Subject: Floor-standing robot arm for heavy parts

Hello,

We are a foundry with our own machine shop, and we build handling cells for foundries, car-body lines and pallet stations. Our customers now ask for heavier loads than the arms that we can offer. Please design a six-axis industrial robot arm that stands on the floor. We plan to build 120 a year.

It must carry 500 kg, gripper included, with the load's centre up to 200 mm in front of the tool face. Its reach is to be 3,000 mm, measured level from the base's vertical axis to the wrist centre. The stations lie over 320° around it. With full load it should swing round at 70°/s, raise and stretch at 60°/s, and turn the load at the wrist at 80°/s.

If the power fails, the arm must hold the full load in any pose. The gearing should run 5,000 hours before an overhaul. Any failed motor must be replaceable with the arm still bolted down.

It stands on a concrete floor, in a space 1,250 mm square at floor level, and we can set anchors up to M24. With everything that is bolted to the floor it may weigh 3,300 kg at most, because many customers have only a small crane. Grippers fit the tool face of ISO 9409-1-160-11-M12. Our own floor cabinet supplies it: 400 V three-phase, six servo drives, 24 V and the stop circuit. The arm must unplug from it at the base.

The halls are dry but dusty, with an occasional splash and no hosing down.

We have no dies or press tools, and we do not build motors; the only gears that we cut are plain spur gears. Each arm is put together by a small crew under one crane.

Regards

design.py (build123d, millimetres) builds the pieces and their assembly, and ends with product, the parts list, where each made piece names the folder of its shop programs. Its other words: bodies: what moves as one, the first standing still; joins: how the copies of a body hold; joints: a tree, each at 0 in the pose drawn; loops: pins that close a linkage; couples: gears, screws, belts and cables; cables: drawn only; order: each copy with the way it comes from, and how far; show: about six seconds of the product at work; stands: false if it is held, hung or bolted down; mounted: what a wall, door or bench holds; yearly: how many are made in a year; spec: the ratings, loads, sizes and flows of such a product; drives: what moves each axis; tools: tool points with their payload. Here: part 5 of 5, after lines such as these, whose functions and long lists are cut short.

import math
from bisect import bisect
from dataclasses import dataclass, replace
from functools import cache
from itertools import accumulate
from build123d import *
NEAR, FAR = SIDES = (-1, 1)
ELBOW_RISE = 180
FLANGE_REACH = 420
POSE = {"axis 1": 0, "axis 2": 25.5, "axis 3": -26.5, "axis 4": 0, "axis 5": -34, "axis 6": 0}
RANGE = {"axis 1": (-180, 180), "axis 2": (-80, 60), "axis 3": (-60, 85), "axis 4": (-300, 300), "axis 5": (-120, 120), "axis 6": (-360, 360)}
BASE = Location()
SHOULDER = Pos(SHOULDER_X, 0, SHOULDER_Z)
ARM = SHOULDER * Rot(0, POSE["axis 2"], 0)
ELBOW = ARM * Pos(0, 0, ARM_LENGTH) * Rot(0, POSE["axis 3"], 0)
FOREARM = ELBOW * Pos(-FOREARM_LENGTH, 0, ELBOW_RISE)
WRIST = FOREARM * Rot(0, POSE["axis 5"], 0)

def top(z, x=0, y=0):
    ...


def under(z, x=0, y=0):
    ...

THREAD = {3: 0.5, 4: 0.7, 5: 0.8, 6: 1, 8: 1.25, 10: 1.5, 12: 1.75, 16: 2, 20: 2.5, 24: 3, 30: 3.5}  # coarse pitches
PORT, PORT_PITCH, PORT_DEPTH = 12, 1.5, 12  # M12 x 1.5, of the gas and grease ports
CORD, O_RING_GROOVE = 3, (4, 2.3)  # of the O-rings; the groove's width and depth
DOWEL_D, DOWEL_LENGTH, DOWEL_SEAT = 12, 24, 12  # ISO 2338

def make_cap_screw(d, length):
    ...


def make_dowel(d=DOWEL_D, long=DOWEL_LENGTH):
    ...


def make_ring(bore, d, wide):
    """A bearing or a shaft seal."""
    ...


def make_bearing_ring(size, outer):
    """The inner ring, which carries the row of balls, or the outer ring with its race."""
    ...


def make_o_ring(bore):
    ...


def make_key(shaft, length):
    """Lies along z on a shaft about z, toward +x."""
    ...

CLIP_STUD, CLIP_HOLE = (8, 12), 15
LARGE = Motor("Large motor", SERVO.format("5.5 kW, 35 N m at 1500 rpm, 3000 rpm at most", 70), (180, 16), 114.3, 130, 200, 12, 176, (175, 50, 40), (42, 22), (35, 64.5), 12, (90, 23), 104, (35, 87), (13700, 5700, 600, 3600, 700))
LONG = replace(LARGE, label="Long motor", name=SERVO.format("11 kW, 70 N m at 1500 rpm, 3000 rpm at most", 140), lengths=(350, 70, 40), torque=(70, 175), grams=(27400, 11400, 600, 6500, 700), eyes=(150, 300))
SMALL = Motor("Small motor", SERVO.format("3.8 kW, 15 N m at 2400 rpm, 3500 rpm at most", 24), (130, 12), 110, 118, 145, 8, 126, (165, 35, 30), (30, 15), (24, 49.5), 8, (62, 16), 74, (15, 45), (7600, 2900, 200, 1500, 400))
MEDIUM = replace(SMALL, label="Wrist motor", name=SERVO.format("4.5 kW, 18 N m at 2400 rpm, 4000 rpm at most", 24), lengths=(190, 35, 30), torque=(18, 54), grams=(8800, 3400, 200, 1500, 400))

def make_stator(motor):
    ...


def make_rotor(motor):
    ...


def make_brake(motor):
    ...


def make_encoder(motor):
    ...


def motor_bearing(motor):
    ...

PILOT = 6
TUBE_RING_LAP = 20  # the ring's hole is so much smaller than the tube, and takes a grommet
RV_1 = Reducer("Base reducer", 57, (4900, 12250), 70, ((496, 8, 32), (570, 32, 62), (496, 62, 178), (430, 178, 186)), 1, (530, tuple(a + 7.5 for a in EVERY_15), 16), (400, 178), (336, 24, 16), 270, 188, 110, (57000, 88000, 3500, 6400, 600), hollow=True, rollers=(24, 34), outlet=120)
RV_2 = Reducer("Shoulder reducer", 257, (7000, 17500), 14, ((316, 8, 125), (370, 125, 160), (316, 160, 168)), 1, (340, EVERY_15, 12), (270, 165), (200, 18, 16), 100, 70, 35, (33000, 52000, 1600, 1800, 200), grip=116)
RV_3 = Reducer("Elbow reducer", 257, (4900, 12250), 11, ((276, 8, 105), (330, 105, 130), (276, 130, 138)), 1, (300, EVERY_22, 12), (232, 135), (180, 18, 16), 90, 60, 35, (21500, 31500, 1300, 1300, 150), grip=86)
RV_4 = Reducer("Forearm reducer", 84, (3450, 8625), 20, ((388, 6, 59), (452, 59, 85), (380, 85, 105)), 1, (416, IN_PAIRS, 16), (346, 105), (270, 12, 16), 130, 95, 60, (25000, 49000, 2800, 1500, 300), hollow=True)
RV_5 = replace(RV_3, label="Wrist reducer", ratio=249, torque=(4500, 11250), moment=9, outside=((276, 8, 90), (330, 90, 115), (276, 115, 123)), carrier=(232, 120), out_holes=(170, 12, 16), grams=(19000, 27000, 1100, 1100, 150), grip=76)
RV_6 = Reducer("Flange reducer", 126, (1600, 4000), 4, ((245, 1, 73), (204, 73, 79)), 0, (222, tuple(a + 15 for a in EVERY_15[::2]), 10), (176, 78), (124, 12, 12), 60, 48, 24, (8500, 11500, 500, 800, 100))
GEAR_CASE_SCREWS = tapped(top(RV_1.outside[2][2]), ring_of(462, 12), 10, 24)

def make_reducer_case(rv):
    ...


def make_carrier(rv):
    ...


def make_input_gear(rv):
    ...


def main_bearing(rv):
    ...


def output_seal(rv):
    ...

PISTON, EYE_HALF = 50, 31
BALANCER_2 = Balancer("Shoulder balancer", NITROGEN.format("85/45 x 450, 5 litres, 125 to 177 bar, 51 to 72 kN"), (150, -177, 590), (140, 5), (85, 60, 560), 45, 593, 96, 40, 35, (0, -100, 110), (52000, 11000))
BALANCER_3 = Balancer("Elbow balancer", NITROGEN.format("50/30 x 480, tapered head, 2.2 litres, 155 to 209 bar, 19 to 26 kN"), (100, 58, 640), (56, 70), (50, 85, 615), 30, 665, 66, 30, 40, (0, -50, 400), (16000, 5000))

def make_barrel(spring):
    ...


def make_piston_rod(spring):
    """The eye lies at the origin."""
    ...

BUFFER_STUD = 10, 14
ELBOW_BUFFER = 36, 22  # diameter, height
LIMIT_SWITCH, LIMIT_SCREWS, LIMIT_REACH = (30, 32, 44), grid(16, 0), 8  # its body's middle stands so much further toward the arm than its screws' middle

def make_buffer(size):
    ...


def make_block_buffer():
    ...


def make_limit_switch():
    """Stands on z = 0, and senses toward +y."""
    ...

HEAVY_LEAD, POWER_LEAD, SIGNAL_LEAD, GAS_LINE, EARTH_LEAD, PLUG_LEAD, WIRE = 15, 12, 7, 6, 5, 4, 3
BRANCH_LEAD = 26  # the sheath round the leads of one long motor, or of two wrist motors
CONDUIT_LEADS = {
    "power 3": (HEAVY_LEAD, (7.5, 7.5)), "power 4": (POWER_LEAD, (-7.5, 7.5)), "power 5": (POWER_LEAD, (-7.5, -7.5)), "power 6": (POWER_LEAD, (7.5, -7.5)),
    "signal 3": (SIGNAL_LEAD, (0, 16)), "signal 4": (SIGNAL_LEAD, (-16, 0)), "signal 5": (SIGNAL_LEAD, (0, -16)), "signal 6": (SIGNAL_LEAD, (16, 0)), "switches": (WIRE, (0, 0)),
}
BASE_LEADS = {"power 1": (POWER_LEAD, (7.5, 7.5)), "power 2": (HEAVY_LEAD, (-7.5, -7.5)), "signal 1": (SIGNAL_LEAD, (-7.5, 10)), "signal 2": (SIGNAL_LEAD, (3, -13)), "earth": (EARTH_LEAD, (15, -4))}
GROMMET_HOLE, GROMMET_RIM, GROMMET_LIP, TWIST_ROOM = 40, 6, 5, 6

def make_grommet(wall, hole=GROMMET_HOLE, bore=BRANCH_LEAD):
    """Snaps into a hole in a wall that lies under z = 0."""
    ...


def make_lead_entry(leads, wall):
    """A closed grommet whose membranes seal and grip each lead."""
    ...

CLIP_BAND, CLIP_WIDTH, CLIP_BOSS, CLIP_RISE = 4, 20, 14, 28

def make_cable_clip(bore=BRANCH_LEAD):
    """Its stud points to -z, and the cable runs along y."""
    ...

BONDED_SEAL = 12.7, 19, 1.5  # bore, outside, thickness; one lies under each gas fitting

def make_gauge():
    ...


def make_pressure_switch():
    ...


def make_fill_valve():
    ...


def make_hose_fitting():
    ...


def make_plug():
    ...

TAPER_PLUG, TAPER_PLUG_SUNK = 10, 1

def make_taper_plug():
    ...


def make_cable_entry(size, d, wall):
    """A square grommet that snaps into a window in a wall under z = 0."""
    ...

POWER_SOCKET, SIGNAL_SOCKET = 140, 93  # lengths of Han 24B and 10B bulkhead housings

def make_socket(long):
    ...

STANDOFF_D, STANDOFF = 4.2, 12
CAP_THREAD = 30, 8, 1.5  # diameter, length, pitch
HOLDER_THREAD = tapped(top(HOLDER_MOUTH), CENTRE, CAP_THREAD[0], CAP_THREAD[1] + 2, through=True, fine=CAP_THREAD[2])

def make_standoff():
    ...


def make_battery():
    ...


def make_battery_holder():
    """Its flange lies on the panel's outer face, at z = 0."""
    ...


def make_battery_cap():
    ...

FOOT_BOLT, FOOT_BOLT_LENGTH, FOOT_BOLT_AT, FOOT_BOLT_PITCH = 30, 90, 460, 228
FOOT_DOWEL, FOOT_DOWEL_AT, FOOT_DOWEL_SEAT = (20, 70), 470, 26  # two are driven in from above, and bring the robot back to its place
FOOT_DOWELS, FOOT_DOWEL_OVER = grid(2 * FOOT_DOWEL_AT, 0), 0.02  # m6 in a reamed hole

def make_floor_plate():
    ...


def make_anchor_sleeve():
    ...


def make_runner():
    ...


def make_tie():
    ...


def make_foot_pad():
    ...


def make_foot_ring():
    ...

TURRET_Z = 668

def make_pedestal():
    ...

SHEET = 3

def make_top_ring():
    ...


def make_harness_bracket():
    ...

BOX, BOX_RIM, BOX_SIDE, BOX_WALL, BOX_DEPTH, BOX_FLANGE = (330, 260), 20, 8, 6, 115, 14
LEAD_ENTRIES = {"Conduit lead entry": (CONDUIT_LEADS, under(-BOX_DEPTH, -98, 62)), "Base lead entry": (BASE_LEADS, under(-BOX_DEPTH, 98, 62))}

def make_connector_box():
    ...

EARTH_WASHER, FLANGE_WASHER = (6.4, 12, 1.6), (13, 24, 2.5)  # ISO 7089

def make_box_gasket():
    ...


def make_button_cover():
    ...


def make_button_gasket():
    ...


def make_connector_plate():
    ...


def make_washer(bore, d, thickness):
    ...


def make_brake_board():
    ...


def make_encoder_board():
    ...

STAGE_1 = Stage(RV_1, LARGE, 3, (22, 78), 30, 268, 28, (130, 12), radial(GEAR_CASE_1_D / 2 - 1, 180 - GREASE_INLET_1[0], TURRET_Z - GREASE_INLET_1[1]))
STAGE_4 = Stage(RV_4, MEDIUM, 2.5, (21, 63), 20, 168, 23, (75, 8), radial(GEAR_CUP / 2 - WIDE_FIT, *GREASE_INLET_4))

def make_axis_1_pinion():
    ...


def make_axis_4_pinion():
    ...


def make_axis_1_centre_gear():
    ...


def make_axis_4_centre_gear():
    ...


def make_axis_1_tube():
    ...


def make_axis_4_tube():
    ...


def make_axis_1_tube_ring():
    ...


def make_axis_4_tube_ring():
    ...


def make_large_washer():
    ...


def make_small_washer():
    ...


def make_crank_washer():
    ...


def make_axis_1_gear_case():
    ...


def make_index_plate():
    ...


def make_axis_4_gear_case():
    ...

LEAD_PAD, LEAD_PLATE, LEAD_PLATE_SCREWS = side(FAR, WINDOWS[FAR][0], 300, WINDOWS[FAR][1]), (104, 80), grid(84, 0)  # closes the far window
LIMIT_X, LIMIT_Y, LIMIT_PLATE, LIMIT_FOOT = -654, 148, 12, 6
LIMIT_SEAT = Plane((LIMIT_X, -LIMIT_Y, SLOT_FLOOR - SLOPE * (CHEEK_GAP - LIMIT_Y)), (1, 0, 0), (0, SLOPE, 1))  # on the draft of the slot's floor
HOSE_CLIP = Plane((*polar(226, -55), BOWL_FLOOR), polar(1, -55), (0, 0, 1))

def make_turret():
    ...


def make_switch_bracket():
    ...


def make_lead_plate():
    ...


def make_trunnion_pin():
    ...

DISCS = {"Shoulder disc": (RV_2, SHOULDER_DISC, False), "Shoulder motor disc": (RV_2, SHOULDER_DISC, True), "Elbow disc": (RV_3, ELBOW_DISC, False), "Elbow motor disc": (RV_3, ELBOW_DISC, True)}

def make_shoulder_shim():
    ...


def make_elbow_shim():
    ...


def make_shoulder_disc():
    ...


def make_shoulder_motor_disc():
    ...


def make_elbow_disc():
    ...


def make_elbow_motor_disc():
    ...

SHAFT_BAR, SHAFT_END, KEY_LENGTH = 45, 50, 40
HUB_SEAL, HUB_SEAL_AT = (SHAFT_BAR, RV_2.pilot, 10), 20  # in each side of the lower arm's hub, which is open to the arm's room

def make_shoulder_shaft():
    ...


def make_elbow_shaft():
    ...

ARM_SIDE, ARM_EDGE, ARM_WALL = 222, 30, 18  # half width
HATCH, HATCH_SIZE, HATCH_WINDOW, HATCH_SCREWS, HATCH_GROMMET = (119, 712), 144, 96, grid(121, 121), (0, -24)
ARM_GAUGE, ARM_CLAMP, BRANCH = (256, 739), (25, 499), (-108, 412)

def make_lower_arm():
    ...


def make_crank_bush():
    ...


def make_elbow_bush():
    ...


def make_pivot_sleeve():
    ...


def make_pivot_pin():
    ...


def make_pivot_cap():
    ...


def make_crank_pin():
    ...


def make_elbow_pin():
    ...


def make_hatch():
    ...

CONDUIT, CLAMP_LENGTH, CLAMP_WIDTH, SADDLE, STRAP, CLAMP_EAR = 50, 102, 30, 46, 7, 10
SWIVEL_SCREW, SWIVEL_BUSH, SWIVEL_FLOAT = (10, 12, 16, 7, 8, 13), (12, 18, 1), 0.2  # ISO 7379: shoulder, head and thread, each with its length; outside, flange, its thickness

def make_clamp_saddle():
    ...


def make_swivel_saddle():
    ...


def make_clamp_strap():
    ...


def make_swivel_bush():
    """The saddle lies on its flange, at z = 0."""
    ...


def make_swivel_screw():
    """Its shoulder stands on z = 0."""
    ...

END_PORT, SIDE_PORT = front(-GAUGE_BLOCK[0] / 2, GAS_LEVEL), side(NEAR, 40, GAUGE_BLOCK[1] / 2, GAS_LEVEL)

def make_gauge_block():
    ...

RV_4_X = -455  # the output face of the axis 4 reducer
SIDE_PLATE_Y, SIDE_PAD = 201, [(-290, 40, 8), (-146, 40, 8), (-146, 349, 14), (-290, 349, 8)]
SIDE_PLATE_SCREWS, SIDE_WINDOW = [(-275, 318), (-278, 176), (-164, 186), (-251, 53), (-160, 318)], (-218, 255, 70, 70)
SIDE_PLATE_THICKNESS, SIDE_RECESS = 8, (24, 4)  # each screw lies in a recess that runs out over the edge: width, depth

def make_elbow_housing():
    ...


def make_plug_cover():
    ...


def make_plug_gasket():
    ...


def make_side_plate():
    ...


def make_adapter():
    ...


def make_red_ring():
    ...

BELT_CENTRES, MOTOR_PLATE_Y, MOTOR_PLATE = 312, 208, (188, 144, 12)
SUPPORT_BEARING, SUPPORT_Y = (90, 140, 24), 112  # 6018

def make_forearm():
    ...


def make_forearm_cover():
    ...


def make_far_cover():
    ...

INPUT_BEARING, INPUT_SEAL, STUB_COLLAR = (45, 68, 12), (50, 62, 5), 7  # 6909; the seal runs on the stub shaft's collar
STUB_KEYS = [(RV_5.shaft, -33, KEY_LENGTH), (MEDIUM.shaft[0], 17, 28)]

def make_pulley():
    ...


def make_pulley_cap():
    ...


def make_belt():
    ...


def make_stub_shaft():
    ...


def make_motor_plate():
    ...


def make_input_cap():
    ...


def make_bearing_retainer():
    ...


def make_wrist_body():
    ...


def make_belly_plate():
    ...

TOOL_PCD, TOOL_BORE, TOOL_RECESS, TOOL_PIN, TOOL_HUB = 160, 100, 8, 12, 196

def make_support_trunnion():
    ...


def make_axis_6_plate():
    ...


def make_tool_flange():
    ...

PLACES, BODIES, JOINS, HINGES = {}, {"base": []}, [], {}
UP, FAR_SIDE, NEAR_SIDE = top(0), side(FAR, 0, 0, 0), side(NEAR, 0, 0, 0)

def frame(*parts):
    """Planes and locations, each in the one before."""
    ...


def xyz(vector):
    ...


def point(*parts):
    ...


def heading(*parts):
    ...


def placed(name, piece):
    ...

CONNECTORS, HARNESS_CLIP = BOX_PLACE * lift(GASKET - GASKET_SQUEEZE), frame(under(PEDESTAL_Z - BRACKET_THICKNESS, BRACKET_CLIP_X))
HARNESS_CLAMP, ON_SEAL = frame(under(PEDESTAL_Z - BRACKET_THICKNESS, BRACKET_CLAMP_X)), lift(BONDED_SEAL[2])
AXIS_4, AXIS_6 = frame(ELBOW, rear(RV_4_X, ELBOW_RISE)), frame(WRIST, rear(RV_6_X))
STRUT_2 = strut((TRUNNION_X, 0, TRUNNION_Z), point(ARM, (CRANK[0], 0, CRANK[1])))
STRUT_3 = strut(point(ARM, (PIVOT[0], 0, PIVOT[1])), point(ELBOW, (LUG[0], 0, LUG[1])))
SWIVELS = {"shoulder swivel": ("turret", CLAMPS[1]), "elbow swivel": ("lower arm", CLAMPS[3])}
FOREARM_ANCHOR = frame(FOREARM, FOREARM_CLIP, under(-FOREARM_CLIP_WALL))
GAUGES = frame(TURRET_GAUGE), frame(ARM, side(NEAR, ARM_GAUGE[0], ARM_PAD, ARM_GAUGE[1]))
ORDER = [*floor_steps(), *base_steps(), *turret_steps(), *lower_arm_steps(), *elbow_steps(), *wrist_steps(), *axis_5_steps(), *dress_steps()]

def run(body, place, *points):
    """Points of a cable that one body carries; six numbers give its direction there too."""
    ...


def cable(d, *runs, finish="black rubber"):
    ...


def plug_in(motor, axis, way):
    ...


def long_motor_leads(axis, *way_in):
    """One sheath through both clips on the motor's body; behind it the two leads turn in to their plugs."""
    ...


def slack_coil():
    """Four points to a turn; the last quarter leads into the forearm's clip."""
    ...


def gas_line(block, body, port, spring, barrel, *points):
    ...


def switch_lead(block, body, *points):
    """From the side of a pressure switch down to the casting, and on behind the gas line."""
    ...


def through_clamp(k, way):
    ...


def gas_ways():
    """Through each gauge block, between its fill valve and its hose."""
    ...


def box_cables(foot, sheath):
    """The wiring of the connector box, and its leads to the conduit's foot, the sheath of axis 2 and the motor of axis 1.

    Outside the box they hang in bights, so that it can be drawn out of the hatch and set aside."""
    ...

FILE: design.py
def cables():
    foot, sheath = point(HARNESS_CLAMP, (0, -40, SADDLE)), run("base", BASE, (92, 245, 262, 0, 0.1, -1))
    in_tube = lambda x: run("base", BASE, (x, 0, TURRET_Z - STAGE_1.motor_z, 0, 0, 1)) + run("turret", BASE, (x, 0, TURRET_Z + PILOT + SHEET, 0, 0, 1))
    head = run("turret", BASE, (13, -148, 836, 0, -1, 0.05))
    elbow_end, wrist_fork = run("elbow", ELBOW, (SIDE_WINDOW[0] - 3, -172, SIDE_WINDOW[1], 0, 1, 0)), run("forearm", FOREARM_ANCHOR, (0, CLIP_WIDTH / 2, CLIP_RISE, 0, 1, 0))
    tee, in_line = (run("lower arm", ARM, (9, -316, 361, *way)) for way in ((), (0.2, 0.55, 1)))
    branch = run("lower arm", ARM, (8, -316, 361), (BRANCH[0], -ARM_SIDE, BRANCH[1], 0, 1, 0), (BRANCH[0], ARM_WALL - ARM_SIDE, BRANCH[1], 0, 1, 0))
    # From its clamp the conduit lies in a loop of 1.5 m, so that axis 1 twists it by 120 degrees a metre. The sheath of axis 2 runs beside it through the tube.
    base_conduit = [run("base", HARNESS_CLAMP, *((0, y, SADDLE, 0, 1, 0) for y in (-40, CLAMP_WIDTH / 2))), run("base", BASE, (-107, -277, 202), (49, -339, 180), (231, -262, 113), (228, -46, 99), (123, 31, 176), (75, 34, 230)), in_tube(BRANCH_LEAD / 2), head]
    base_sheath = [sheath, run("base", BASE, (65, 268, 146), (-17, 271, 75), (-148, 198, 91), (-191, 87, 157)), run("base", HARNESS_CLIP, (0, 0, CLIP_RISE, 0, 1, 0)), run("base", BASE, (-183, -147, 157), (-45, -260, 82), (60, -125, 92), (43, -52, 153), (-15, -5, 286)), in_tube(-CONDUIT / 2)]
    # Each joint has a loop before and behind its swivel: 600 and 535 long at the shoulder, 805 and 495 at the elbow. They bend at about three diameters at the ends of the ranges.
    lower_conduit = [
        head,
        run("turret", BASE, (4, -224, 829), (-85, -326, 807), (-118, -339, 806)),
        through_clamp(0, 1),
        run("turret", BASE, (-352, -352, 797), (-452, -367, 828), (-527, -381, 932), (-535, -383, 1013)),
        through_clamp(1, 1),
        run("lower arm", BASE, (-502, -378, 1278), (-447, -373, 1376)),
        in_line,
    ]
    upper_conduit = [
        in_line,
        through_clamp(2, 1),
        run("lower arm", BASE, (-155, -336, 1843), (-64, -380, 2067)),
        through_clamp(3, 1),
        run("elbow", BASE, (62, -335, 2390), (14, -355, 2525), (-3, -352, 2541)),
        run("elbow", ELBOW, (SIDE_WINDOW[0], -SIDE_PLATE_Y - 4, SIDE_WINDOW[1], -0.2, 1, 0)),
        elbow_end,
    ]
    return [
        *box_cables(foot, sheath),
        *(cable(CONDUIT, *conduit, finish="black plastic") for conduit in (base_conduit, lower_conduit, upper_conduit)),
        *long_motor_leads("axis 2", *base_sheath, run("turret", BASE, (-57, 27, 794), (-135, 126, 874)), run("turret", LEAD_PAD, (0, 0, -50, 0, 0, 1), (0, 0, 20, 0, 0, 1)), run("turret", BASE, (-370, 404, 837), (-425, 387, 865))),
        *long_motor_leads("axis 3", tee, branch, run("lower arm", ARM, (-113, -22, 491), (-6, 63, 624), (HATCH[0], 200, HATCH[1] + 24, 0, 1, 0), (HATCH[0], 250, HATCH[1] + 24, 0, 1, 0), (139, 358, 863), (111, 317, 1027))),
        cable(POWER_LEAD, elbow_end, run("elbow", ELBOW, (-172, -85, 205), (-128, -70, 160), (12, -50, 175), (24, -48, 238)), plug_in(MEDIUM, "axis 4", NEAR)),
        cable(SIGNAL_LEAD, elbow_end, run("elbow", ELBOW, (-140, -80, 210), (-60, -15, 165), (12, 30, 205), (10, 45, 253)), plug_in(MEDIUM, "axis 4", FAR)),
        cable(BRANCH_LEAD, elbow_end, run("elbow", ELBOW, (-214, -71, 226), (-223, -47, 213), (-310, 0, ELBOW_RISE, -1, 0, 0)), run("forearm", ELBOW, (RV_4_X - 20, 0, ELBOW_RISE, -1, 0, 0)), run("forearm", FOREARM, (645, -28, 19, -0.66, -0.72, 0.18), (562, -72, -81, -0.18, 0.57, -0.8)), slack_coil(), wrist_fork),
        *(cable(d, wrist_fork, run("forearm", FOREARM, (418, 104, 54, -1, 0, 0), (BELT_CENTRES + 47 * way + 12, 110, 46)), plug_in(MEDIUM, "axis 5", way)) for d, way in ((POWER_LEAD, FAR), (SIGNAL_LEAD, NEAR))),
        *(cable(d, wrist_fork, run("forearm", FOREARM, (425, 102, 62), (350, 135, 30 + 10 * way), (318, 196, 14 * way), (262, 212, 12 * way, -1, 0, 0), (160, 180, 10 * way), (50, 170, 10 * way, -1, 0, 0)), run("wrist", WRIST, (0, 120, 10 * way, 0, -1, 0), (0, 60, 10 * way, 0, -1, 0)), plug_in(SMALL, "axis 6", way)) for d, way in ((POWER_LEAD, NEAR), (SIGNAL_LEAD, FAR))),
        gas_line(GAUGES[0], "turret", END_PORT, BALANCER_2, STRUT_2[0], run("turret", BASE, (180, -250, 950), (95, -285, 850), (44, -272, 812), (31, -236, 789), (82, -206, 740)), run("turret", HOSE_CLIP, (0, 0, CLIP_RISE, 0, 1, 0)), run("turret", BASE, (171, -110, 748), (198, -24, 803), (242, -58, 881)), run("shoulder balancer barrel", STRUT_2[0], (-67, -136, 171))),
        switch_lead(GAUGES[0], "turret", run("turret", BASE, (270, -212, 935), (180, -243, 940), (97, -279, 844), (46, -264, 806), (52, -204, 785)), head),
        cable(WIRE, run("turret", LIMIT_SEAT, (LIMIT_SWITCH[0] / 2, 0, LIMIT_FOOT + 10, 1, 0, 0), (90, 0, 7), (220, 0, 7)), run("turret", BASE, (-380, -146, 937), (-290, -140, 880), (-160, -125, 800), (-30, -105, 815)), head),
        switch_lead(GAUGES[1], "lower arm", run("lower arm", ARM, (277, -236, 603), (215, -244, 559), (144, -266, 602), (HATCH[0] + 6, -235, HATCH[1] - 24, 0, 1, 0), (HATCH[0] + 6, -200, HATCH[1] - 24, 0, 1, 0), (70, -120, 600), (-70, -120, 440)), [(body, spot, way and -way) for body, spot, way in branch[::-1]], tee),
        gas_line(GAUGES[1], "lower arm", SIDE_PORT, BALANCER_3, STRUT_3[0], run("lower arm", ARM, (280, -242, 600), (215, -252, 555), (140, -275, 600), (HATCH[0], -235, HATCH[1] - 24, 0, 1, 0), (HATCH[0], -200, HATCH[1] - 24, 0, 1, 0))),
    ]


# ---------------------------------------------------------------- Pieces and joints

BLACK, RED, SILVER = "#26282b paint", "#6b2a30 paint", "#aab2ba paint"
IRON, GREY_IRON, PLATE_STEEL, MILD_STEEL, GEAR_STEEL, ALLOY_STEEL, C45 = "ductile iron", "cast iron", "structural steel S355", "mild steel S235", "case-hardening steel 16MnCr5", "alloy steel 42CrMo4", "steel C45"
MADE = {
    (IRON, BLACK): ["Foot ring", "Pedestal"],
    (IRON, RED): ["Turret", "Wrist body"],
    (IRON, SILVER): ["Lower arm", "Elbow housing"],
    (GREY_IRON, BLACK): ["Axis 1 gear case"],
    (GREY_IRON, RED): ["Red ring"],
    (GREY_IRON, SILVER): ["Axis 4 gear case", *DISCS],
    ("aluminium A356", SILVER): ["Forearm", "Forearm cover"],  # the foundry delivers them heat-treated to T6
    ("aluminium A356", BLACK): ["Connector box"],
    (PLATE_STEEL, BLACK): ["Floor plate", "Foot pad", "Anchor sleeve"],
    (PLATE_STEEL, SILVER): ["Adapter"],
    (PLATE_STEEL, "blackened steel"): ["Motor plate", "Input cap", "Axis 1 tube", "Axis 4 tube"],
    (MILD_STEEL, BLACK): ["Runner", "Tie", "Top ring", "Harness bracket", "Belly plate"],
    (MILD_STEEL, RED): ["Lead plate"],
    (MILD_STEEL, "steel"): ["Shoulder shim", "Elbow shim"],
    (MILD_STEEL, SILVER): ["Hatch", "Side plate", "Plug cover", "Far cover"],
    (MILD_STEEL, "zinc steel"): ["Connector plate", "Button cover", "Axis 1 tube ring", "Axis 4 tube ring", "Index plate", "Bearing retainer"],
    (GEAR_STEEL, "steel"): ["Axis 1 pinion", "Axis 4 pinion", "Axis 1 centre gear", "Axis 4 centre gear"],
    (ALLOY_STEEL, "steel"): ["Shoulder shaft", "Elbow shaft", "Stub shaft", "Crank pin", "Elbow pin", "Support trunnion"],
    ("hardened shaft steel", "steel"): ["Pivot pin"],
    (ALLOY_STEEL, "nickel"): ["Trunnion pin", "Tool flange"],
    (C45, "zinc steel"): ["Pivot cap", "Large washer"],
    (C45, "blackened steel"): ["Small washer", "Crank washer", "Pulley", "Pulley cap", "Axis 6 plate", "Gauge block", "Switch bracket"],
    ("phosphor bronze", "bronze"): ["Crank bush", "Elbow bush", "Pivot sleeve"],
    ("aluminium 6061-T6", BLACK): ["Clamp saddle", "Swivel saddle", "Clamp strap"],
    ("rubber NBR", "black rubber"): ["Box gasket", "Button gasket", "Plug gasket"],
    ("FR4", "green plastic"): ["Brake board", "Encoder board"],
}


def bought(name, finish="steel", grams=None, holes=(), stem=None, material=None):
    """holes: its tapped holes; stem: the size, length and pitch of a thread that points to -z."""
    threads = [thread | {end: xyz(thread[end]) for end in ("from", "to")} for cut in holes if cut.tapped for thread in cut.threads()]
    threads += [{"male": True, "d": stem[0], "pitch": stem[2], "from": [0, 0, 0], "to": [0, 0, -stem[1]]}] if stem else []
    return {word: value for word, value in {"bought": name, "finish": finish, "material": material, "grams": grams, "threads": threads}.items() if value}


def pieces():
    listed = {name: {"folder": name.lower().replace(" ", "_"), "material": material, "finish": finish} for (material, finish), names in MADE.items() for name in names}
    # All screws are of class 12.9. They go in with thread locker, and the faces of the reducers' carriers with sealant.
    listed |= {name: bought(name.replace("Screw", "ISO4762"), "blackened steel") for name in PLACES if name.startswith("Screw M")}
    for motor in (LARGE, LONG, MEDIUM, SMALL):
        for part, grams in zip(("stator", "rotor", "bearing", "brake", "encoder"), motor.grams):
            listed[f"{motor.label} {part}"] = bought(motor.name, "steel" if part in ("rotor", "bearing") else BLACK, grams, {"stator": motor.eye_holes, "rotor": [motor.end_hole]}.get(part, ()))
    for rv in (RV_1, RV_2, RV_3, RV_4, RV_5, RV_6):
        holes = {"case": [GEAR_CASE_SCREWS] * (rv is RV_1), "carrier": [rv.out_screws, *[rv.tube_screws] * rv.hollow], "input gear": [rv.gear_screws] * rv.hollow}
        for part, grams in zip(("case", "carrier", "input gear", "main bearing", "seal"), rv.grams):
            finish = "black rubber" if part == "seal" else BLACK if rv is RV_1 and part == "case" else "steel"
            listed[f"{rv.label} {part}"] = bought(rv.name, finish, grams, holes.get(part, ()), material="rubber FKM" if part == "seal" else None)
        listed[f"{rv.label} O-ring"] = bought(f"ORING {rv.o_ring[0]}x{CORD}", "black rubber", material="rubber NBR")
    for spring in (BALANCER_2, BALANCER_3):
        listed |= {f"{spring.label} {part}": bought(spring.name, finish, grams) for part, finish, grams in zip(("barrel", "rod"), (BLACK, "chrome"), spring.grams)}
    for name, kind, grams in (("Input", "sealed ball bearing 6909 C3, 45 x 68 x 12", 65), ("Support", "sealed ball bearing 6018 C3, 90 x 140 x 24", 580)):
        listed |= {f"{name} bearing {part} ring": bought(kind, grams=grams) for part in ("inner", "outer")}
    listed |= {f"{motor.label} O-ring": bought(f"ORING {motor.o_ring}x{CORD}", "black rubber", material="rubber NBR") for motor in (LARGE, SMALL)}
    listed |= {f"Axis {number} tube O-ring": bought(f"ORING {stage.tube_groove[0]:g}x{CORD}", "black rubber", material="rubber NBR") for number, stage in ((1, STAGE_1), (4, STAGE_4))}
    port, stud = (PORT, PORT_DEPTH - 2, PORT_PITCH), (*BUFFER_STUD, THREAD[BUFFER_STUD[0]])
    return listed | {
        "Axis 1 tube seal": bought("shaft seal 110 x 130 x 12", "black rubber", 70, material="rubber FKM"),
        "Axis 4 tube seal": bought("shaft seal 60 x 75 x 8", "black rubber", 25, material="rubber FKM"),
        "Hub seal": bought("shaft seal 45 x 100 x 10", "black rubber", 80, material="rubber FKM"),
        "Input seal": bought("shaft seal 50 x 62 x 5", "black rubber", 10, material="rubber FKM"),
        "Belt": bought("timing belt HTD 880-8M-20, high-power grade", "black rubber", 100, material="rubber CR"),
        "Large key": bought("parallel key DIN 6885 A 10 x 8 x 40"),
        "Small key": bought("parallel key DIN 6885 A 8 x 7 x 28"),
        "Dowel": bought(f"ISO2338 {DOWEL_D}x{DOWEL_LENGTH}"),
        "Foot dowel": bought("pull dowel ISO 8735, {} m6 x {}".format(*FOOT_DOWEL)),
        "Foot bolt": bought(f"socket cap screw M{FOOT_BOLT} x {FOOT_BOLT_LENGTH}, class 12.9", "blackened steel", stem=(FOOT_BOLT, FOOT_BOLT_LENGTH, THREAD[FOOT_BOLT])),
        "Shoulder buffer": bought("polyurethane block buffer 38 x 112 x 44, 90 Shore A, on a steel base", "black rubber", 400, material="TPU"),
        "Limit switch": bought("inductive limit switch 30 x 32 x 44, two-wire, normally closed, 24 V 100 mA, senses at 12 mm", "#c8602c plastic", 70),
        "Elbow buffer": bought("polyurethane buffer 36 x 22 with M10 stud", "black rubber", 45, stem=stud, material="TPU"),
        "Branch grommet": bought("grommet for a hole of 40, wall 18", "black rubber", material="rubber EPDM"),
        "Grommet": bought("grommet for a hole of 40, wall 3", "black rubber", material="rubber EPDM"),
        "Tube grommet": bought("thin grommet for a hole of 40, wall 3", "black rubber", material="rubber EPDM"),
        "Cable clip": bought("rubber-lined cable clip 26 with M8 stud", "zinc steel", 45, stem=(*CLIP_STUD, THREAD[CLIP_STUD[0]])),
        "Hose clip": bought("rubber-lined hose clip 6 with M8 stud", "zinc steel", 25, stem=(*CLIP_STUD, THREAD[CLIP_STUD[0]])),
        "Swivel screw": bought("shoulder screw ISO 7379, 10 x 12, M8", "blackened steel", stem=(*SWIVEL_SCREW[4:], THREAD[SWIVEL_SCREW[4]])),
        "Swivel bush": bought("flanged plain bearing 10 x 12 x 12, self-lubricating", "grey plastic", material="acetal (POM)"),
        "Harness grommet": bought("thin grommet for a hole of 90, wall 3", "black rubber", material="rubber EPDM"),
        **{name: bought(f"sealing grommet with strain relief for {len(leads)} leads, hole 63, wall 6", "black rubber", material="rubber EPDM") for name, (leads, _) in LEAD_ENTRIES.items()},
        "Cable entry": bought("split grommet for a window of 70 x 70, wall 8, and a conduit of 50", "black rubber", material="rubber EPDM"),
        "Earth washer": bought("ISO7089 M6"),
        "Flange washer": bought("ISO7089 M12", "blackened steel"),
        "Bonded seal": bought("bonded seal for M12, steel ring with NBR lip, 400 bar", "zinc steel"),
        "Gauge": bought("pressure gauge 63, 0 to 315 bar", "stainless steel", 210, stem=port),
        "Pressure switch": bought("low-pressure switch, adjustable from 50 to 200 bar, 24 V 1 A", "#c8602c plastic", 90, stem=port),
        "Fill valve": bought("nitrogen fill valve, 400 bar", "zinc steel", stem=port),
        "Hose fitting": bought("gas hose fitting, 400 bar", "zinc steel", stem=port),
        "Plug": bought("screw plug DIN 908 M12 x 1.5, with sealing ring", "zinc steel", stem=(PORT, PORT_DEPTH, PORT_PITCH)),
        "Taper plug": bought("taper screw plug DIN 906 M12 x 1.5", "zinc steel", stem=(PORT, TAPER_PLUG, PORT_PITCH)),
        "Power socket": bought("heavy-duty connector, size 24B, 10 poles, 690 V 70 A, keyed", "grey paint", 480),
        "Wrist socket": bought("heavy-duty connector, size 24B, 9 poles of 690 V 40 A and 12 of 16 A, keyed", "grey paint", 420),
        "Signal socket": bought("heavy-duty connector, size 10B, 42 poles, 50 V 10 A, keyed", "grey paint", 260),
        "Standoff": bought(f"STANDOFF M3x{STANDOFF}"),
        "Battery": bought("lithium primary cell ER26500, size C, 3.6 V 8.5 Ah", "green plastic", 53),
        "Battery holder": bought("sealed panel holder for one C cell, with sprung contact, fuse, lead and plug", "black plastic", 45, [HOLDER_THREAD]),
        "Battery cap": bought("screw cap of the cell holder, with its seal and contact", "black plastic", 15, stem=CAP_THREAD),
    }


# Each axis: the link that carries it, the link that it moves, where it lies, and its speed in degrees a second
AXES = {
    "axis 1": ("base", "turret", frame(top(TURRET_Z)), 80),
    "axis 2": ("turret", "lower arm", frame(SHOULDER, FAR_SIDE), 70),
    "axis 3": ("lower arm", "elbow", frame(ELBOW, FAR_SIDE), 70),
    "axis 4": ("elbow", "forearm", AXIS_4, 90),
    "axis 5": ("forearm", "wrist", frame(FOREARM, FAR_SIDE), 90),
    "axis 6": ("wrist", "flange", AXIS_6, 140),
}
# Each drive: its motor, its reducers and their copies' numbers, and the stage between them
GEARING = {
    "axis 1": (LARGE, 1, RV_1, [1], STAGE_1),
    "axis 2": (LONG, 1, RV_2, [1, 2], None),
    "axis 3": (LONG, 2, RV_3, [1, 2], None),
    "axis 4": (MEDIUM, 1, RV_4, [1], STAGE_4),
    "axis 5": (MEDIUM, 2, RV_5, [1], None),
    "axis 6": (SMALL, 1, RV_6, [1], None),
}
EFFICIENCY = 0.8


def hinge(name, on, moves, place, **more):
    return {"name": name, "type": "hinge", "on": on, "moves": moves, "at": xyz(frame(place).position), "axis": heading(place), **more}


def joints():
    listed = [hinge(name, on, moves, place, range=[end - POSE[name] for end in RANGE[name]]) for name, (on, moves, place, _) in AXES.items()]
    listed += [hinge(name, on, name, place) for name, (on, place) in HINGES.items()]
    listed += [hinge(name, on, name, frame(place, under(0)), slack=True) for name, (on, place) in SWIVELS.items()]  # the conduit turns them
    for spring, (barrel, eye) in ((BALANCER_2, STRUT_2), (BALANCER_3, STRUT_3)):
        name, piston = spring.label.lower(), (eye.position - barrel.position).length - spring.rod_length
        listed.append(hinge(f"{name} rod", f"{name} barrel", f"{name} rod", eye, range=[spring.bore[1] - piston, spring.bore[2] - PISTON - piston]) | {"type": "slide"})
    return listed


def sense(a, b):
    """1 if two hinges point the same way, else -1."""
    return round(Vector(heading(HINGES[a][1])).dot(Vector(heading(HINGES[b][1] if b in HINGES else AXES[b][2]))))


def couples():
    listed = []
    for axis, (_, _, rv, numbers, stage) in GEARING.items():
        rotor, fast = f"{axis} rotor", f"{axis} input" if f"{axis} input" in HINGES else f"{axis} rotor"
        listed.append({"follows": fast, "drive": axis, "ratio": rv.ratio * sense(fast, axis), "between": [f"{rv.label} {part}-{numbers[-1]}" for part in ("input gear", "carrier")], "unit": True})
        if stage:
            listed.append({"follows": rotor, "drive": fast, "ratio": -stage.teeth[1] / stage.teeth[0] * sense(rotor, fast), "between": [f"{axis.capitalize()} {part}-1" for part in ("pinion", "centre gear")]})
    return [*listed, {"follows": "axis 5 rotor", "drive": "axis 5 input", "between": ["Pulley-2", "Pulley-1"], "belt": "Belt-1"}]


def drives():
    """The torque at each joint is the motor's through the gearing, or what the reducers bear if that is less.

    With 500 kg whose centre lies 200 from the flange, weight asks up to 32.7 kN m of axis 2, 13.6 of axis 3 and 3.3 of axes 4 and 5.
    Axis 2: its balancer gives up to 21.8. That leaves 10.9 at full reach and 13.2 in the worst corner, leaning right back; and up to 15.2 when the gas switch opens.
    Axis 3: its balancer gives up to 5.7, but nothing with the arm stretched straight or folded. There, in 5 to 6% of the poses, the drive carries more than its rated 9.8, up to 13.6.
    The reducers bear 13.6 for their 6000 hours at a mean of 5 rpm, and the axis's top speed is 11.7. Over all poses with full load the mean (10/3 power) is about 6.5.
    Without any gas, the drives' peak still holds the load, and so do the brakes (36 kN m)."""
    listed = []
    for axis, (motor, number, rv, numbers, stage) in GEARING.items():
        ratio = rv.ratio * (stage.teeth[1] / stage.teeth[0] if stage else 1)
        rated, peak = (int(min(given * ratio * EFFICIENCY, borne * len(numbers))) for given, borne in zip(motor.torque, rv.torque))
        listed.append({"joint": axis, "by": [f"{motor.label} {part}-{number}" for part in ("stator", "rotor")], "rated": rated, "peak": peak, "speed": AXES[axis][3], "brake": True})
    return listed


if __name__ == "__main__":
    assembly = Compound(children=[
        *placed("Floor plate", make_floor_plate()),  # Floor plate
        *placed("Anchor sleeve", make_anchor_sleeve()),  # Anchor sleeve
        *placed("Runner", make_runner()),  # Runner
        *placed("Tie", make_tie()),  # Tie
        *placed("Foot pad", make_foot_pad()),  # Foot pad
        *placed("Foot ring", make_foot_ring()),  # Foot ring
        *placed("Pedestal", make_pedestal()),  # Pedestal
        *placed("Top ring", make_top_ring()),  # Top ring
        *placed("Harness bracket", make_harness_bracket()),  # Harness bracket
        *placed("Connector box", make_connector_box()),  # Connector box
        *placed("Box gasket", make_box_gasket()),  # Box gasket
        *placed("Connector plate", make_connector_plate()),  # Connector plate
        *placed("Button gasket", make_button_gasket()),  # Button gasket
        *placed("Button cover", make_button_cover()),  # Button cover
        *placed("Brake board", make_brake_board()),  # Brake board
        *placed("Encoder board", make_encoder_board()),  # Encoder board
        *placed("Axis 1 tube", make_axis_1_tube()),  # Axis 1 tube
        *placed("Axis 1 tube ring", make_axis_1_tube_ring()),  # Axis 1 tube ring
        *placed("Axis 1 centre gear", make_axis_1_centre_gear()),  # Axis 1 centre gear
        *placed("Axis 1 gear case", make_axis_1_gear_case()),  # Axis 1 gear case
        *placed("Axis 1 pinion", make_axis_1_pinion()),  # Axis 1 pinion
        *placed("Large washer", make_large_washer()),  # Large washer
        *placed("Turret", make_turret()),  # Turret
        *placed("Switch bracket", make_switch_bracket()),  # Switch bracket
        *placed("Limit switch", make_limit_switch()),  # Limit switch
        *placed("Lead plate", make_lead_plate()),  # Lead plate
        *placed("Trunnion pin", make_trunnion_pin()),  # Trunnion pin
        *placed("Shoulder shim", make_shoulder_shim()),  # Shoulder shim
        *placed("Shoulder shaft", make_shoulder_shaft()),  # Shoulder shaft
        *placed("Shoulder disc", make_shoulder_disc()),  # Shoulder disc
        *placed("Shoulder motor disc", make_shoulder_motor_disc()),  # Shoulder motor disc
        *placed("Lower arm", make_lower_arm()),  # Lower arm
        *placed("Pivot pin", make_pivot_pin()),  # Pivot pin
        *placed("Pivot sleeve", make_pivot_sleeve()),  # Pivot sleeve
        *placed("Crank bush", make_crank_bush()),  # Crank bush
        *placed("Pivot cap", make_pivot_cap()),  # Pivot cap
        *placed("Crank pin", make_crank_pin()),  # Crank pin
        *placed("Crank washer", make_crank_washer()),  # Crank washer
        *placed("Hatch", make_hatch()),  # Hatch
        *placed("Elbow shim", make_elbow_shim()),  # Elbow shim
        *placed("Elbow shaft", make_elbow_shaft()),  # Elbow shaft
        *placed("Elbow disc", make_elbow_disc()),  # Elbow disc
        *placed("Elbow motor disc", make_elbow_motor_disc()),  # Elbow motor disc
        *placed("Elbow housing", make_elbow_housing()),  # Elbow housing
        *placed("Elbow pin", make_elbow_pin()),  # Elbow pin
        *placed("Elbow bush", make_elbow_bush()),  # Elbow bush
        *placed("Plug gasket", make_plug_gasket()),  # Plug gasket
        *placed("Plug cover", make_plug_cover()),  # Plug cover
        *placed("Side plate", make_side_plate()),  # Side plate
        *placed("Axis 4 tube", make_axis_4_tube()),  # Axis 4 tube
        *placed("Axis 4 tube ring", make_axis_4_tube_ring()),  # Axis 4 tube ring
        *placed("Axis 4 centre gear", make_axis_4_centre_gear()),  # Axis 4 centre gear
        *placed("Axis 4 gear case", make_axis_4_gear_case()),  # Axis 4 gear case
        *placed("Index plate", make_index_plate()),  # Index plate
        *placed("Axis 4 pinion", make_axis_4_pinion()),  # Axis 4 pinion
        *placed("Small washer", make_small_washer()),  # Small washer
        *placed("Adapter", make_adapter()),  # Adapter
        *placed("Red ring", make_red_ring()),  # Red ring
        *placed("Forearm", make_forearm()),  # Forearm
        *placed("Forearm cover", make_forearm_cover()),  # Forearm cover
        *placed("Far cover", make_far_cover()),  # Far cover
        *placed("Motor plate", make_motor_plate()),  # Motor plate
        *placed("Pulley", make_pulley()),  # Pulley
        *placed("Pulley cap", make_pulley_cap()),  # Pulley cap
        *placed("Stub shaft", make_stub_shaft()),  # Stub shaft
        *placed("Input cap", make_input_cap()),  # Input cap
        *placed("Bearing retainer", make_bearing_retainer()),  # Bearing retainer
        *placed("Support trunnion", make_support_trunnion()),  # Support trunnion
        *placed("Wrist body", make_wrist_body()),  # Wrist body
        *placed("Belly plate", make_belly_plate()),  # Belly plate
        *placed("Axis 6 plate", make_axis_6_plate()),  # Axis 6 plate
        *placed("Tool flange", make_tool_flange()),  # Tool flange
        *placed("Clamp saddle", make_clamp_saddle()),  # Clamp saddle
        *placed("Swivel saddle", make_swivel_saddle()),  # Swivel saddle
        *placed("Clamp strap", make_clamp_strap()),  # Clamp strap
        *placed("Gauge block", make_gauge_block()),  # Gauge block
        *placed("Large motor stator", make_stator(LARGE)),  # Large motor stator
        *placed("Large motor rotor", make_rotor(LARGE)),  # Large motor rotor
        *placed("Large motor bearing", motor_bearing(LARGE)),  # Large motor bearing
        *placed("Large motor brake", make_brake(LARGE)),  # Large motor brake

        *placed("Large motor encoder", make_encoder(LARGE)),  # Large motor encoder
        *placed("Long motor stator", make_stator(LONG)),  # Long motor stator
        *placed("Long motor rotor", make_rotor(LONG)),  # Long motor rotor
        *placed("Long motor bearing", motor_bearing(LONG)),  # Long motor bearing
        *placed("Long motor brake", make_brake(LONG)),  # Long motor brake
        *placed("Long motor encoder", make_encoder(LONG)),  # Long motor encoder
        *placed("Wrist motor stator", make_stator(MEDIUM)),  # Wrist motor stator
        *placed("Wrist motor rotor", make_rotor(MEDIUM)),  # Wrist motor rotor
        *placed("Wrist motor bearing", motor_bearing(MEDIUM)),  # Wrist motor bearing
        *placed("Wrist motor brake", make_brake(MEDIUM)),  # Wrist motor brake
        *placed("Wrist motor encoder", make_encoder(MEDIUM)),  # Wrist motor encoder
        *placed("Small motor stator", make_stator(SMALL)),  # Small motor stator
        *placed("Small motor rotor", make_rotor(SMALL)),  # Small motor rotor
        *placed("Small motor bearing", motor_bearing(SMALL)),  # Small motor bearing
        *placed("Small motor brake", make_brake(SMALL)),  # Small motor brake
        *placed("Small motor encoder", make_encoder(SMALL)),  # Small motor encoder
        *placed("Base reducer case", make_reducer_case(RV_1)),  # Base reducer case
        *placed("Base reducer carrier", make_carrier(RV_1)),  # Base reducer carrier
        *placed("Base reducer input gear", make_input_gear(RV_1)),  # Base reducer input gear
        *placed("Base reducer main bearing", main_bearing(RV_1)),  # Base reducer main bearing
        *placed("Base reducer seal", output_seal(RV_1)),  # Base reducer seal
        *placed("Base reducer O-ring", make_o_ring(RV_1.o_ring[0])),  # Base reducer O-ring
        *placed("Shoulder reducer case", make_reducer_case(RV_2)),  # Shoulder reducer case
        *placed("Shoulder reducer carrier", make_carrier(RV_2)),  # Shoulder reducer carrier
        *placed("Shoulder reducer input gear", make_input_gear(RV_2)),  # Shoulder reducer input gear
        *placed("Shoulder reducer main bearing", main_bearing(RV_2)),  # Shoulder reducer main bearing
        *placed("Shoulder reducer seal", output_seal(RV_2)),  # Shoulder reducer seal
        *placed("Shoulder reducer O-ring", make_o_ring(RV_2.o_ring[0])),  # Shoulder reducer O-ring
        *placed("Elbow reducer case", make_reducer_case(RV_3)),  # Elbow reducer case
        *placed("Elbow reducer carrier", make_carrier(RV_3)),  # Elbow reducer carrier
        *placed("Elbow reducer input gear", make_input_gear(RV_3)),  # Elbow reducer input gear
        *placed("Elbow reducer main bearing", main_bearing(RV_3)),  # Elbow reducer main bearing
        *placed("Elbow reducer seal", output_seal(RV_3)),  # Elbow reducer seal
        *placed("Elbow reducer O-ring", make_o_ring(RV_3.o_ring[0])),  # Elbow reducer O-ring
        *placed("Forearm reducer case", make_reducer_case(RV_4)),  # Forearm reducer case
        *placed("Forearm reducer carrier", make_carrier(RV_4)),  # Forearm reducer carrier
        *placed("Forearm reducer input gear", make_input_gear(RV_4)),  # Forearm reducer input gear
        *placed("Forearm reducer main bearing", main_bearing(RV_4)),  # Forearm reducer main bearing
        *placed("Forearm reducer seal", output_seal(RV_4)),  # Forearm reducer seal
        *placed("Forearm reducer O-ring", make_o_ring(RV_4.o_ring[0])),  # Forearm reducer O-ring
        *placed("Wrist reducer case", make_reducer_case(RV_5)),  # Wrist reducer case
        *placed("Wrist reducer carrier", make_carrier(RV_5)),  # Wrist reducer carrier
        *placed("Wrist reducer input gear", make_input_gear(RV_5)),  # Wrist reducer input gear
        *placed("Wrist reducer main bearing", main_bearing(RV_5)),  # Wrist reducer main bearing
        *placed("Wrist reducer seal", output_seal(RV_5)),  # Wrist reducer seal
        *placed("Wrist reducer O-ring", make_o_ring(RV_5.o_ring[0])),  # Wrist reducer O-ring
        *placed("Flange reducer case", make_reducer_case(RV_6)),  # Flange reducer case
        *placed("Flange reducer carrier", make_carrier(RV_6)),  # Flange reducer carrier
        *placed("Flange reducer input gear", make_input_gear(RV_6)),  # Flange reducer input gear
        *placed("Flange reducer main bearing", main_bearing(RV_6)),  # Flange reducer main bearing
        *placed("Flange reducer seal", output_seal(RV_6)),  # Flange reducer seal
        *placed("Flange reducer O-ring", make_o_ring(RV_6.o_ring[0])),  # Flange reducer O-ring
        *placed("Shoulder balancer barrel", make_barrel(BALANCER_2)),  # Shoulder balancer barrel
        *placed("Shoulder balancer rod", make_piston_rod(BALANCER_2)),  # Shoulder balancer rod
        *placed("Elbow balancer barrel", make_barrel(BALANCER_3)),  # Elbow balancer barrel
        *placed("Elbow balancer rod", make_piston_rod(BALANCER_3)),  # Elbow balancer rod
        *placed("Axis 1 tube seal", make_ring(RV_1.shaft, *STAGE_1.seal)),  # Axis 1 tube seal
        *placed("Axis 4 tube seal", make_ring(RV_4.shaft, *STAGE_4.seal)),  # Axis 4 tube seal
        *placed("Axis 1 tube O-ring", make_o_ring(STAGE_1.tube_groove[0])),  # Axis 1 tube O-ring
        *placed("Axis 4 tube O-ring", make_o_ring(STAGE_4.tube_groove[0])),  # Axis 4 tube O-ring
        *placed("Input seal", make_ring(*INPUT_SEAL)),  # Input seal
        *placed("Input bearing inner ring", make_bearing_ring(INPUT_BEARING, outer=False)),  # Input bearing inner ring
        *placed("Input bearing outer ring", make_bearing_ring(INPUT_BEARING, outer=True)),  # Input bearing outer ring
        *placed("Support bearing inner ring", make_bearing_ring(SUPPORT_BEARING, outer=False)),  # Support bearing inner ring
        *placed("Support bearing outer ring", make_bearing_ring(SUPPORT_BEARING, outer=True)),  # Support bearing outer ring
        *placed("Belt", make_belt()),  # Belt
        *placed("Large key", make_key(RV_2.shaft, KEY_LENGTH)),  # Large key
        *placed("Small key", make_key(MEDIUM.shaft[0], STUB_KEYS[1][2])),  # Small key
        *placed("Dowel", make_dowel()),  # Dowel
        *placed("Foot dowel", make_dowel(FOOT_DOWEL[0] + FOOT_DOWEL_OVER, FOOT_DOWEL[1])),  # Foot dowel
        *placed("Shoulder buffer", make_block_buffer()),  # Shoulder buffer
        *placed("Elbow buffer", make_buffer(ELBOW_BUFFER)),  # Elbow buffer
        *placed("Branch grommet", make_grommet(ARM_WALL)),  # Branch grommet
        *placed("Grommet", make_grommet(SHEET)),  # Grommet
        *placed("Tube grommet", make_grommet(SHEET, bore=BRANCH_LEAD + TWIST_ROOM)),  # Tube grommet
        *placed("Harness grommet", make_grommet(SHEET, RV_1.shaft - TUBE_RING_LAP, CONDUIT + BRANCH_LEAD + TWIST_ROOM)),  # Harness grommet
        *placed("Cable clip", make_cable_clip()),  # Cable clip
        *placed("Hose clip", make_cable_clip(GAS_LINE)),  # Hose clip
        *placed("Swivel bush", make_swivel_bush()),  # Swivel bush
        *placed("Swivel screw", make_swivel_screw()),  # Swivel screw
        *placed("Conduit lead entry", make_lead_entry(CONDUIT_LEADS, BOX_WALL)),  # Conduit lead entry
        *placed("Base lead entry", make_lead_entry(BASE_LEADS, BOX_WALL)),  # Base lead entry
        *placed("Gauge", make_gauge()),  # Gauge
        *placed("Pressure switch", make_pressure_switch()),  # Pressure switch
        *placed("Fill valve", make_fill_valve()),  # Fill valve
        *placed("Hose fitting", make_hose_fitting()),  # Hose fitting
        *placed("Bonded seal", make_washer(*BONDED_SEAL)),  # Bonded seal
        *placed("Plug", make_plug()),  # Plug
        *placed("Taper plug", make_taper_plug()),  # Taper plug
        *placed("Hub seal", make_ring(*HUB_SEAL)),  # Hub seal
        *placed("Large motor O-ring", make_o_ring(LARGE.o_ring)),  # Large motor O-ring
        *placed("Small motor O-ring", make_o_ring(SMALL.o_ring)),  # Small motor O-ring
        *placed("Cable entry", make_cable_entry(SIDE_WINDOW[2], CONDUIT + 1, SIDE_PLATE_THICKNESS)),  # Cable entry
        *placed("Earth washer", make_washer(*EARTH_WASHER)),  # Earth washer
        *placed("Flange washer", make_washer(*FLANGE_WASHER)),  # Flange washer
        *placed("Power socket", make_socket(POWER_SOCKET)),  # Power socket
        *placed("Wrist socket", make_socket(POWER_SOCKET)),  # Wrist socket
        *placed("Signal socket", make_socket(SIGNAL_SOCKET)),  # Signal socket
        *placed("Standoff", make_standoff()),  # Standoff
        *placed("Battery", make_battery()),  # Battery
        *placed("Battery holder", make_battery_holder()),  # Battery holder
        *placed("Battery cap", make_battery_cap()),  # Battery cap
        *placed("Foot bolt", make_cap_screw(FOOT_BOLT, FOOT_BOLT_LENGTH)),  # Foot bolt
        *placed("Screw M3x6", make_cap_screw(3, 6)),  # Screw M3x6
        *placed("Screw M3x8", make_cap_screw(3, 8)),  # Screw M3x8
        *placed("Screw M4x8", make_cap_screw(4, 8)),  # Screw M4x8
        *placed("Screw M4x10", make_cap_screw(4, 10)),  # Screw M4x10
        *placed("Screw M4x60", make_cap_screw(4, 60)),  # Screw M4x60
        *placed("Screw M5x10", make_cap_screw(5, 10)),  # Screw M5x10
        *placed("Screw M5x16", make_cap_screw(5, 16)),  # Screw M5x16
        *placed("Screw M5x25", make_cap_screw(5, 25)),  # Screw M5x25
        *placed("Screw M6x8", make_cap_screw(6, 8)),  # Screw M6x8
        *placed("Screw M6x12", make_cap_screw(6, 12)),  # Screw M6x12
        *placed("Screw M6x20", make_cap_screw(6, 20)),  # Screw M6x20
        *placed("Screw M6x25", make_cap_screw(6, 25)),  # Screw M6x25
        *placed("Screw M6x35", make_cap_screw(6, 35)),  # Screw M6x35
        *placed("Screw M6x65", make_cap_screw(6, 65)),  # Screw M6x65
        *placed("Screw M8x16", make_cap_screw(8, 16)),  # Screw M8x16
        *placed("Screw M8x20", make_cap_screw(8, 20)),  # Screw M8x20
        *placed("Screw M8x25", make_cap_screw(8, 25)),  # Screw M8x25
        *placed("Screw M8x30", make_cap_screw(8, 30)),  # Screw M8x30
        *placed("Screw M8x65", make_cap_screw(8, 65)),  # Screw M8x65
        *placed("Screw M10x25", make_cap_screw(10, 25)),  # Screw M10x25
        *placed("Screw M10x100", make_cap_screw(10, 100)),  # Screw M10x100
        *placed("Screw M10x110", make_cap_screw(10, 110)),  # Screw M10x110
        *placed("Screw M12x12", make_cap_screw(12, 12)),  # Screw M12x12
        *placed("Screw M12x25", make_cap_screw(12, 25)),  # Screw M12x25
        *placed("Screw M12x30", make_cap_screw(12, 30)),  # Screw M12x30
        *placed("Screw M12x60", make_cap_screw(12, 60)),  # Screw M12x60
        *placed("Screw M12x70", make_cap_screw(12, 70)),  # Screw M12x70
        *placed("Screw M12x80", make_cap_screw(12, 80)),  # Screw M12x80
        *placed("Screw M16x50", make_cap_screw(16, 50)),  # Screw M16x50
        *placed("Screw M16x65", make_cap_screw(16, 65)),  # Screw M16x65
        *placed("Screw M16x80", make_cap_screw(16, 80)),  # Screw M16x80
        *placed("Screw M16x100", make_cap_screw(16, 100)),  # Screw M16x100
        *placed("Screw M16x120", make_cap_screw(16, 120)),  # Screw M16x120
        *placed("Screw M16x140", make_cap_screw(16, 140)),  # Screw M16x140
    ])

product = {
    "name": "Six-axis industrial arm, 500 kg, 3000 mm",
    "yearly": 120,
    "pieces": pieces(),
    "bodies": BODIES,
    "joins": JOINS,
    "joints": joints(),
    "loops": [{"between": [rod_body, link], "at": xyz(eye.position), "axis": [0, 1, 0]} for rod_body, link, eye in (("shoulder balancer rod", "lower arm", STRUT_2[1]), ("elbow balancer rod", "elbow", STRUT_3[1]))],
    "couples": couples(),
    "drives": drives(),
    "tools": [{"on": "Tool flange-1", "at": point(WRIST, (-FLANGE_REACH, 0, 0)), "payload_kg": 500}],
    # Supply: the cabinet (left out) takes 3 x 400 V, 30 kVA, and holds the fuses, the six servo drives and the two-channel stop circuit,
    #   which cuts the drives' torque and the brakes' 24 V. Its cables end at the three sockets.
    # Motor rail: 400 V from each drive. Through the power socket (70 A): axes 2 and 3, 25 A, 63 A peak, 4 x 6 mm2; axis 1, 13 A, 33 A peak,
    #   4 x 2.5 mm2. Through the wrist socket (40 A): axes 4 and 5, 10 A, 30 A peak, and axis 6, 8 A, 24 A peak, 4 x 1.5 mm2.
    # Brake rail: 24 V, 6.4 A, from the cabinet's six brake outputs through the wrist socket and the brake board, 2 x 1 mm2 to each motor's
    #   power plug. A suppressor clamps each coil at about 33 V, so that it closes fast. For service, the button cover comes off and 24 V is
    #   plugged into the board's inlet (8 A fuse); a brake then opens while its button and the enabling button are both held.
    # Encoder rail: 5 V, 1 A, and six serial pairs, from the drives through the signal socket and the encoder board to each
    #   motor's signal lead.
    # Backup rail: the 3.6 V cell alone feeds the turn counters, so the encoders warn when it runs low; the cabinet also reads it, through 100 kohm
    #   and the signal socket. It is changed from outside, while a capacitor of 0.33 F holds the counts for ten minutes.
    # Pressure switches: 24 V, 10 mA, in series to a safety input of the cabinet, through the harness and two poles of the signal socket.
    #   They are set to 80% of the charge: 100 bar at the shoulder, 124 at the elbow. The limit switch of axis 2 lies in the same loop.
    # Earth: 6 mm2 from both power sockets to a screw on the connector plate, and on to one in the pedestal; and in each power lead to the motor's frame.
    "cables": cables(),
    "order": ORDER,  # the harness is drawn in before the straps of its clamps go on; greasing and charging come last
    "show": [
        {"move": {"axis 2": -62, "axis 3": 30, "axis 5": -23, "shoulder swivel": -25, "elbow swivel": 5}, "seconds": 1.5},
        {"move": {"axis 2": -20, "axis 3": 10, "axis 5": -45, "axis 6": 90, "shoulder swivel": -8, "elbow swivel": 2}, "seconds": 1},
        {"move": {"axis 1": 120, "axis 2": -45, "axis 3": 55, "axis 4": 90, "axis 5": 60, "axis 6": 200, "shoulder swivel": -18, "elbow swivel": 10}, "seconds": 2},
        {"move": dict.fromkeys([*AXES, *SWIVELS], 0), "seconds": 2},
    ],
    "stands": False,
    "mounted": ["Floor plate-1"],
    "spec": {"grams": 2900000, "mates": [["Tool flange-1", f"PCD {TOOL_PCD}"]], "volts": 400, "flows": gas_ways()},  # the mass is an estimate: 2600 kg, and 300 kg of floor plate
}
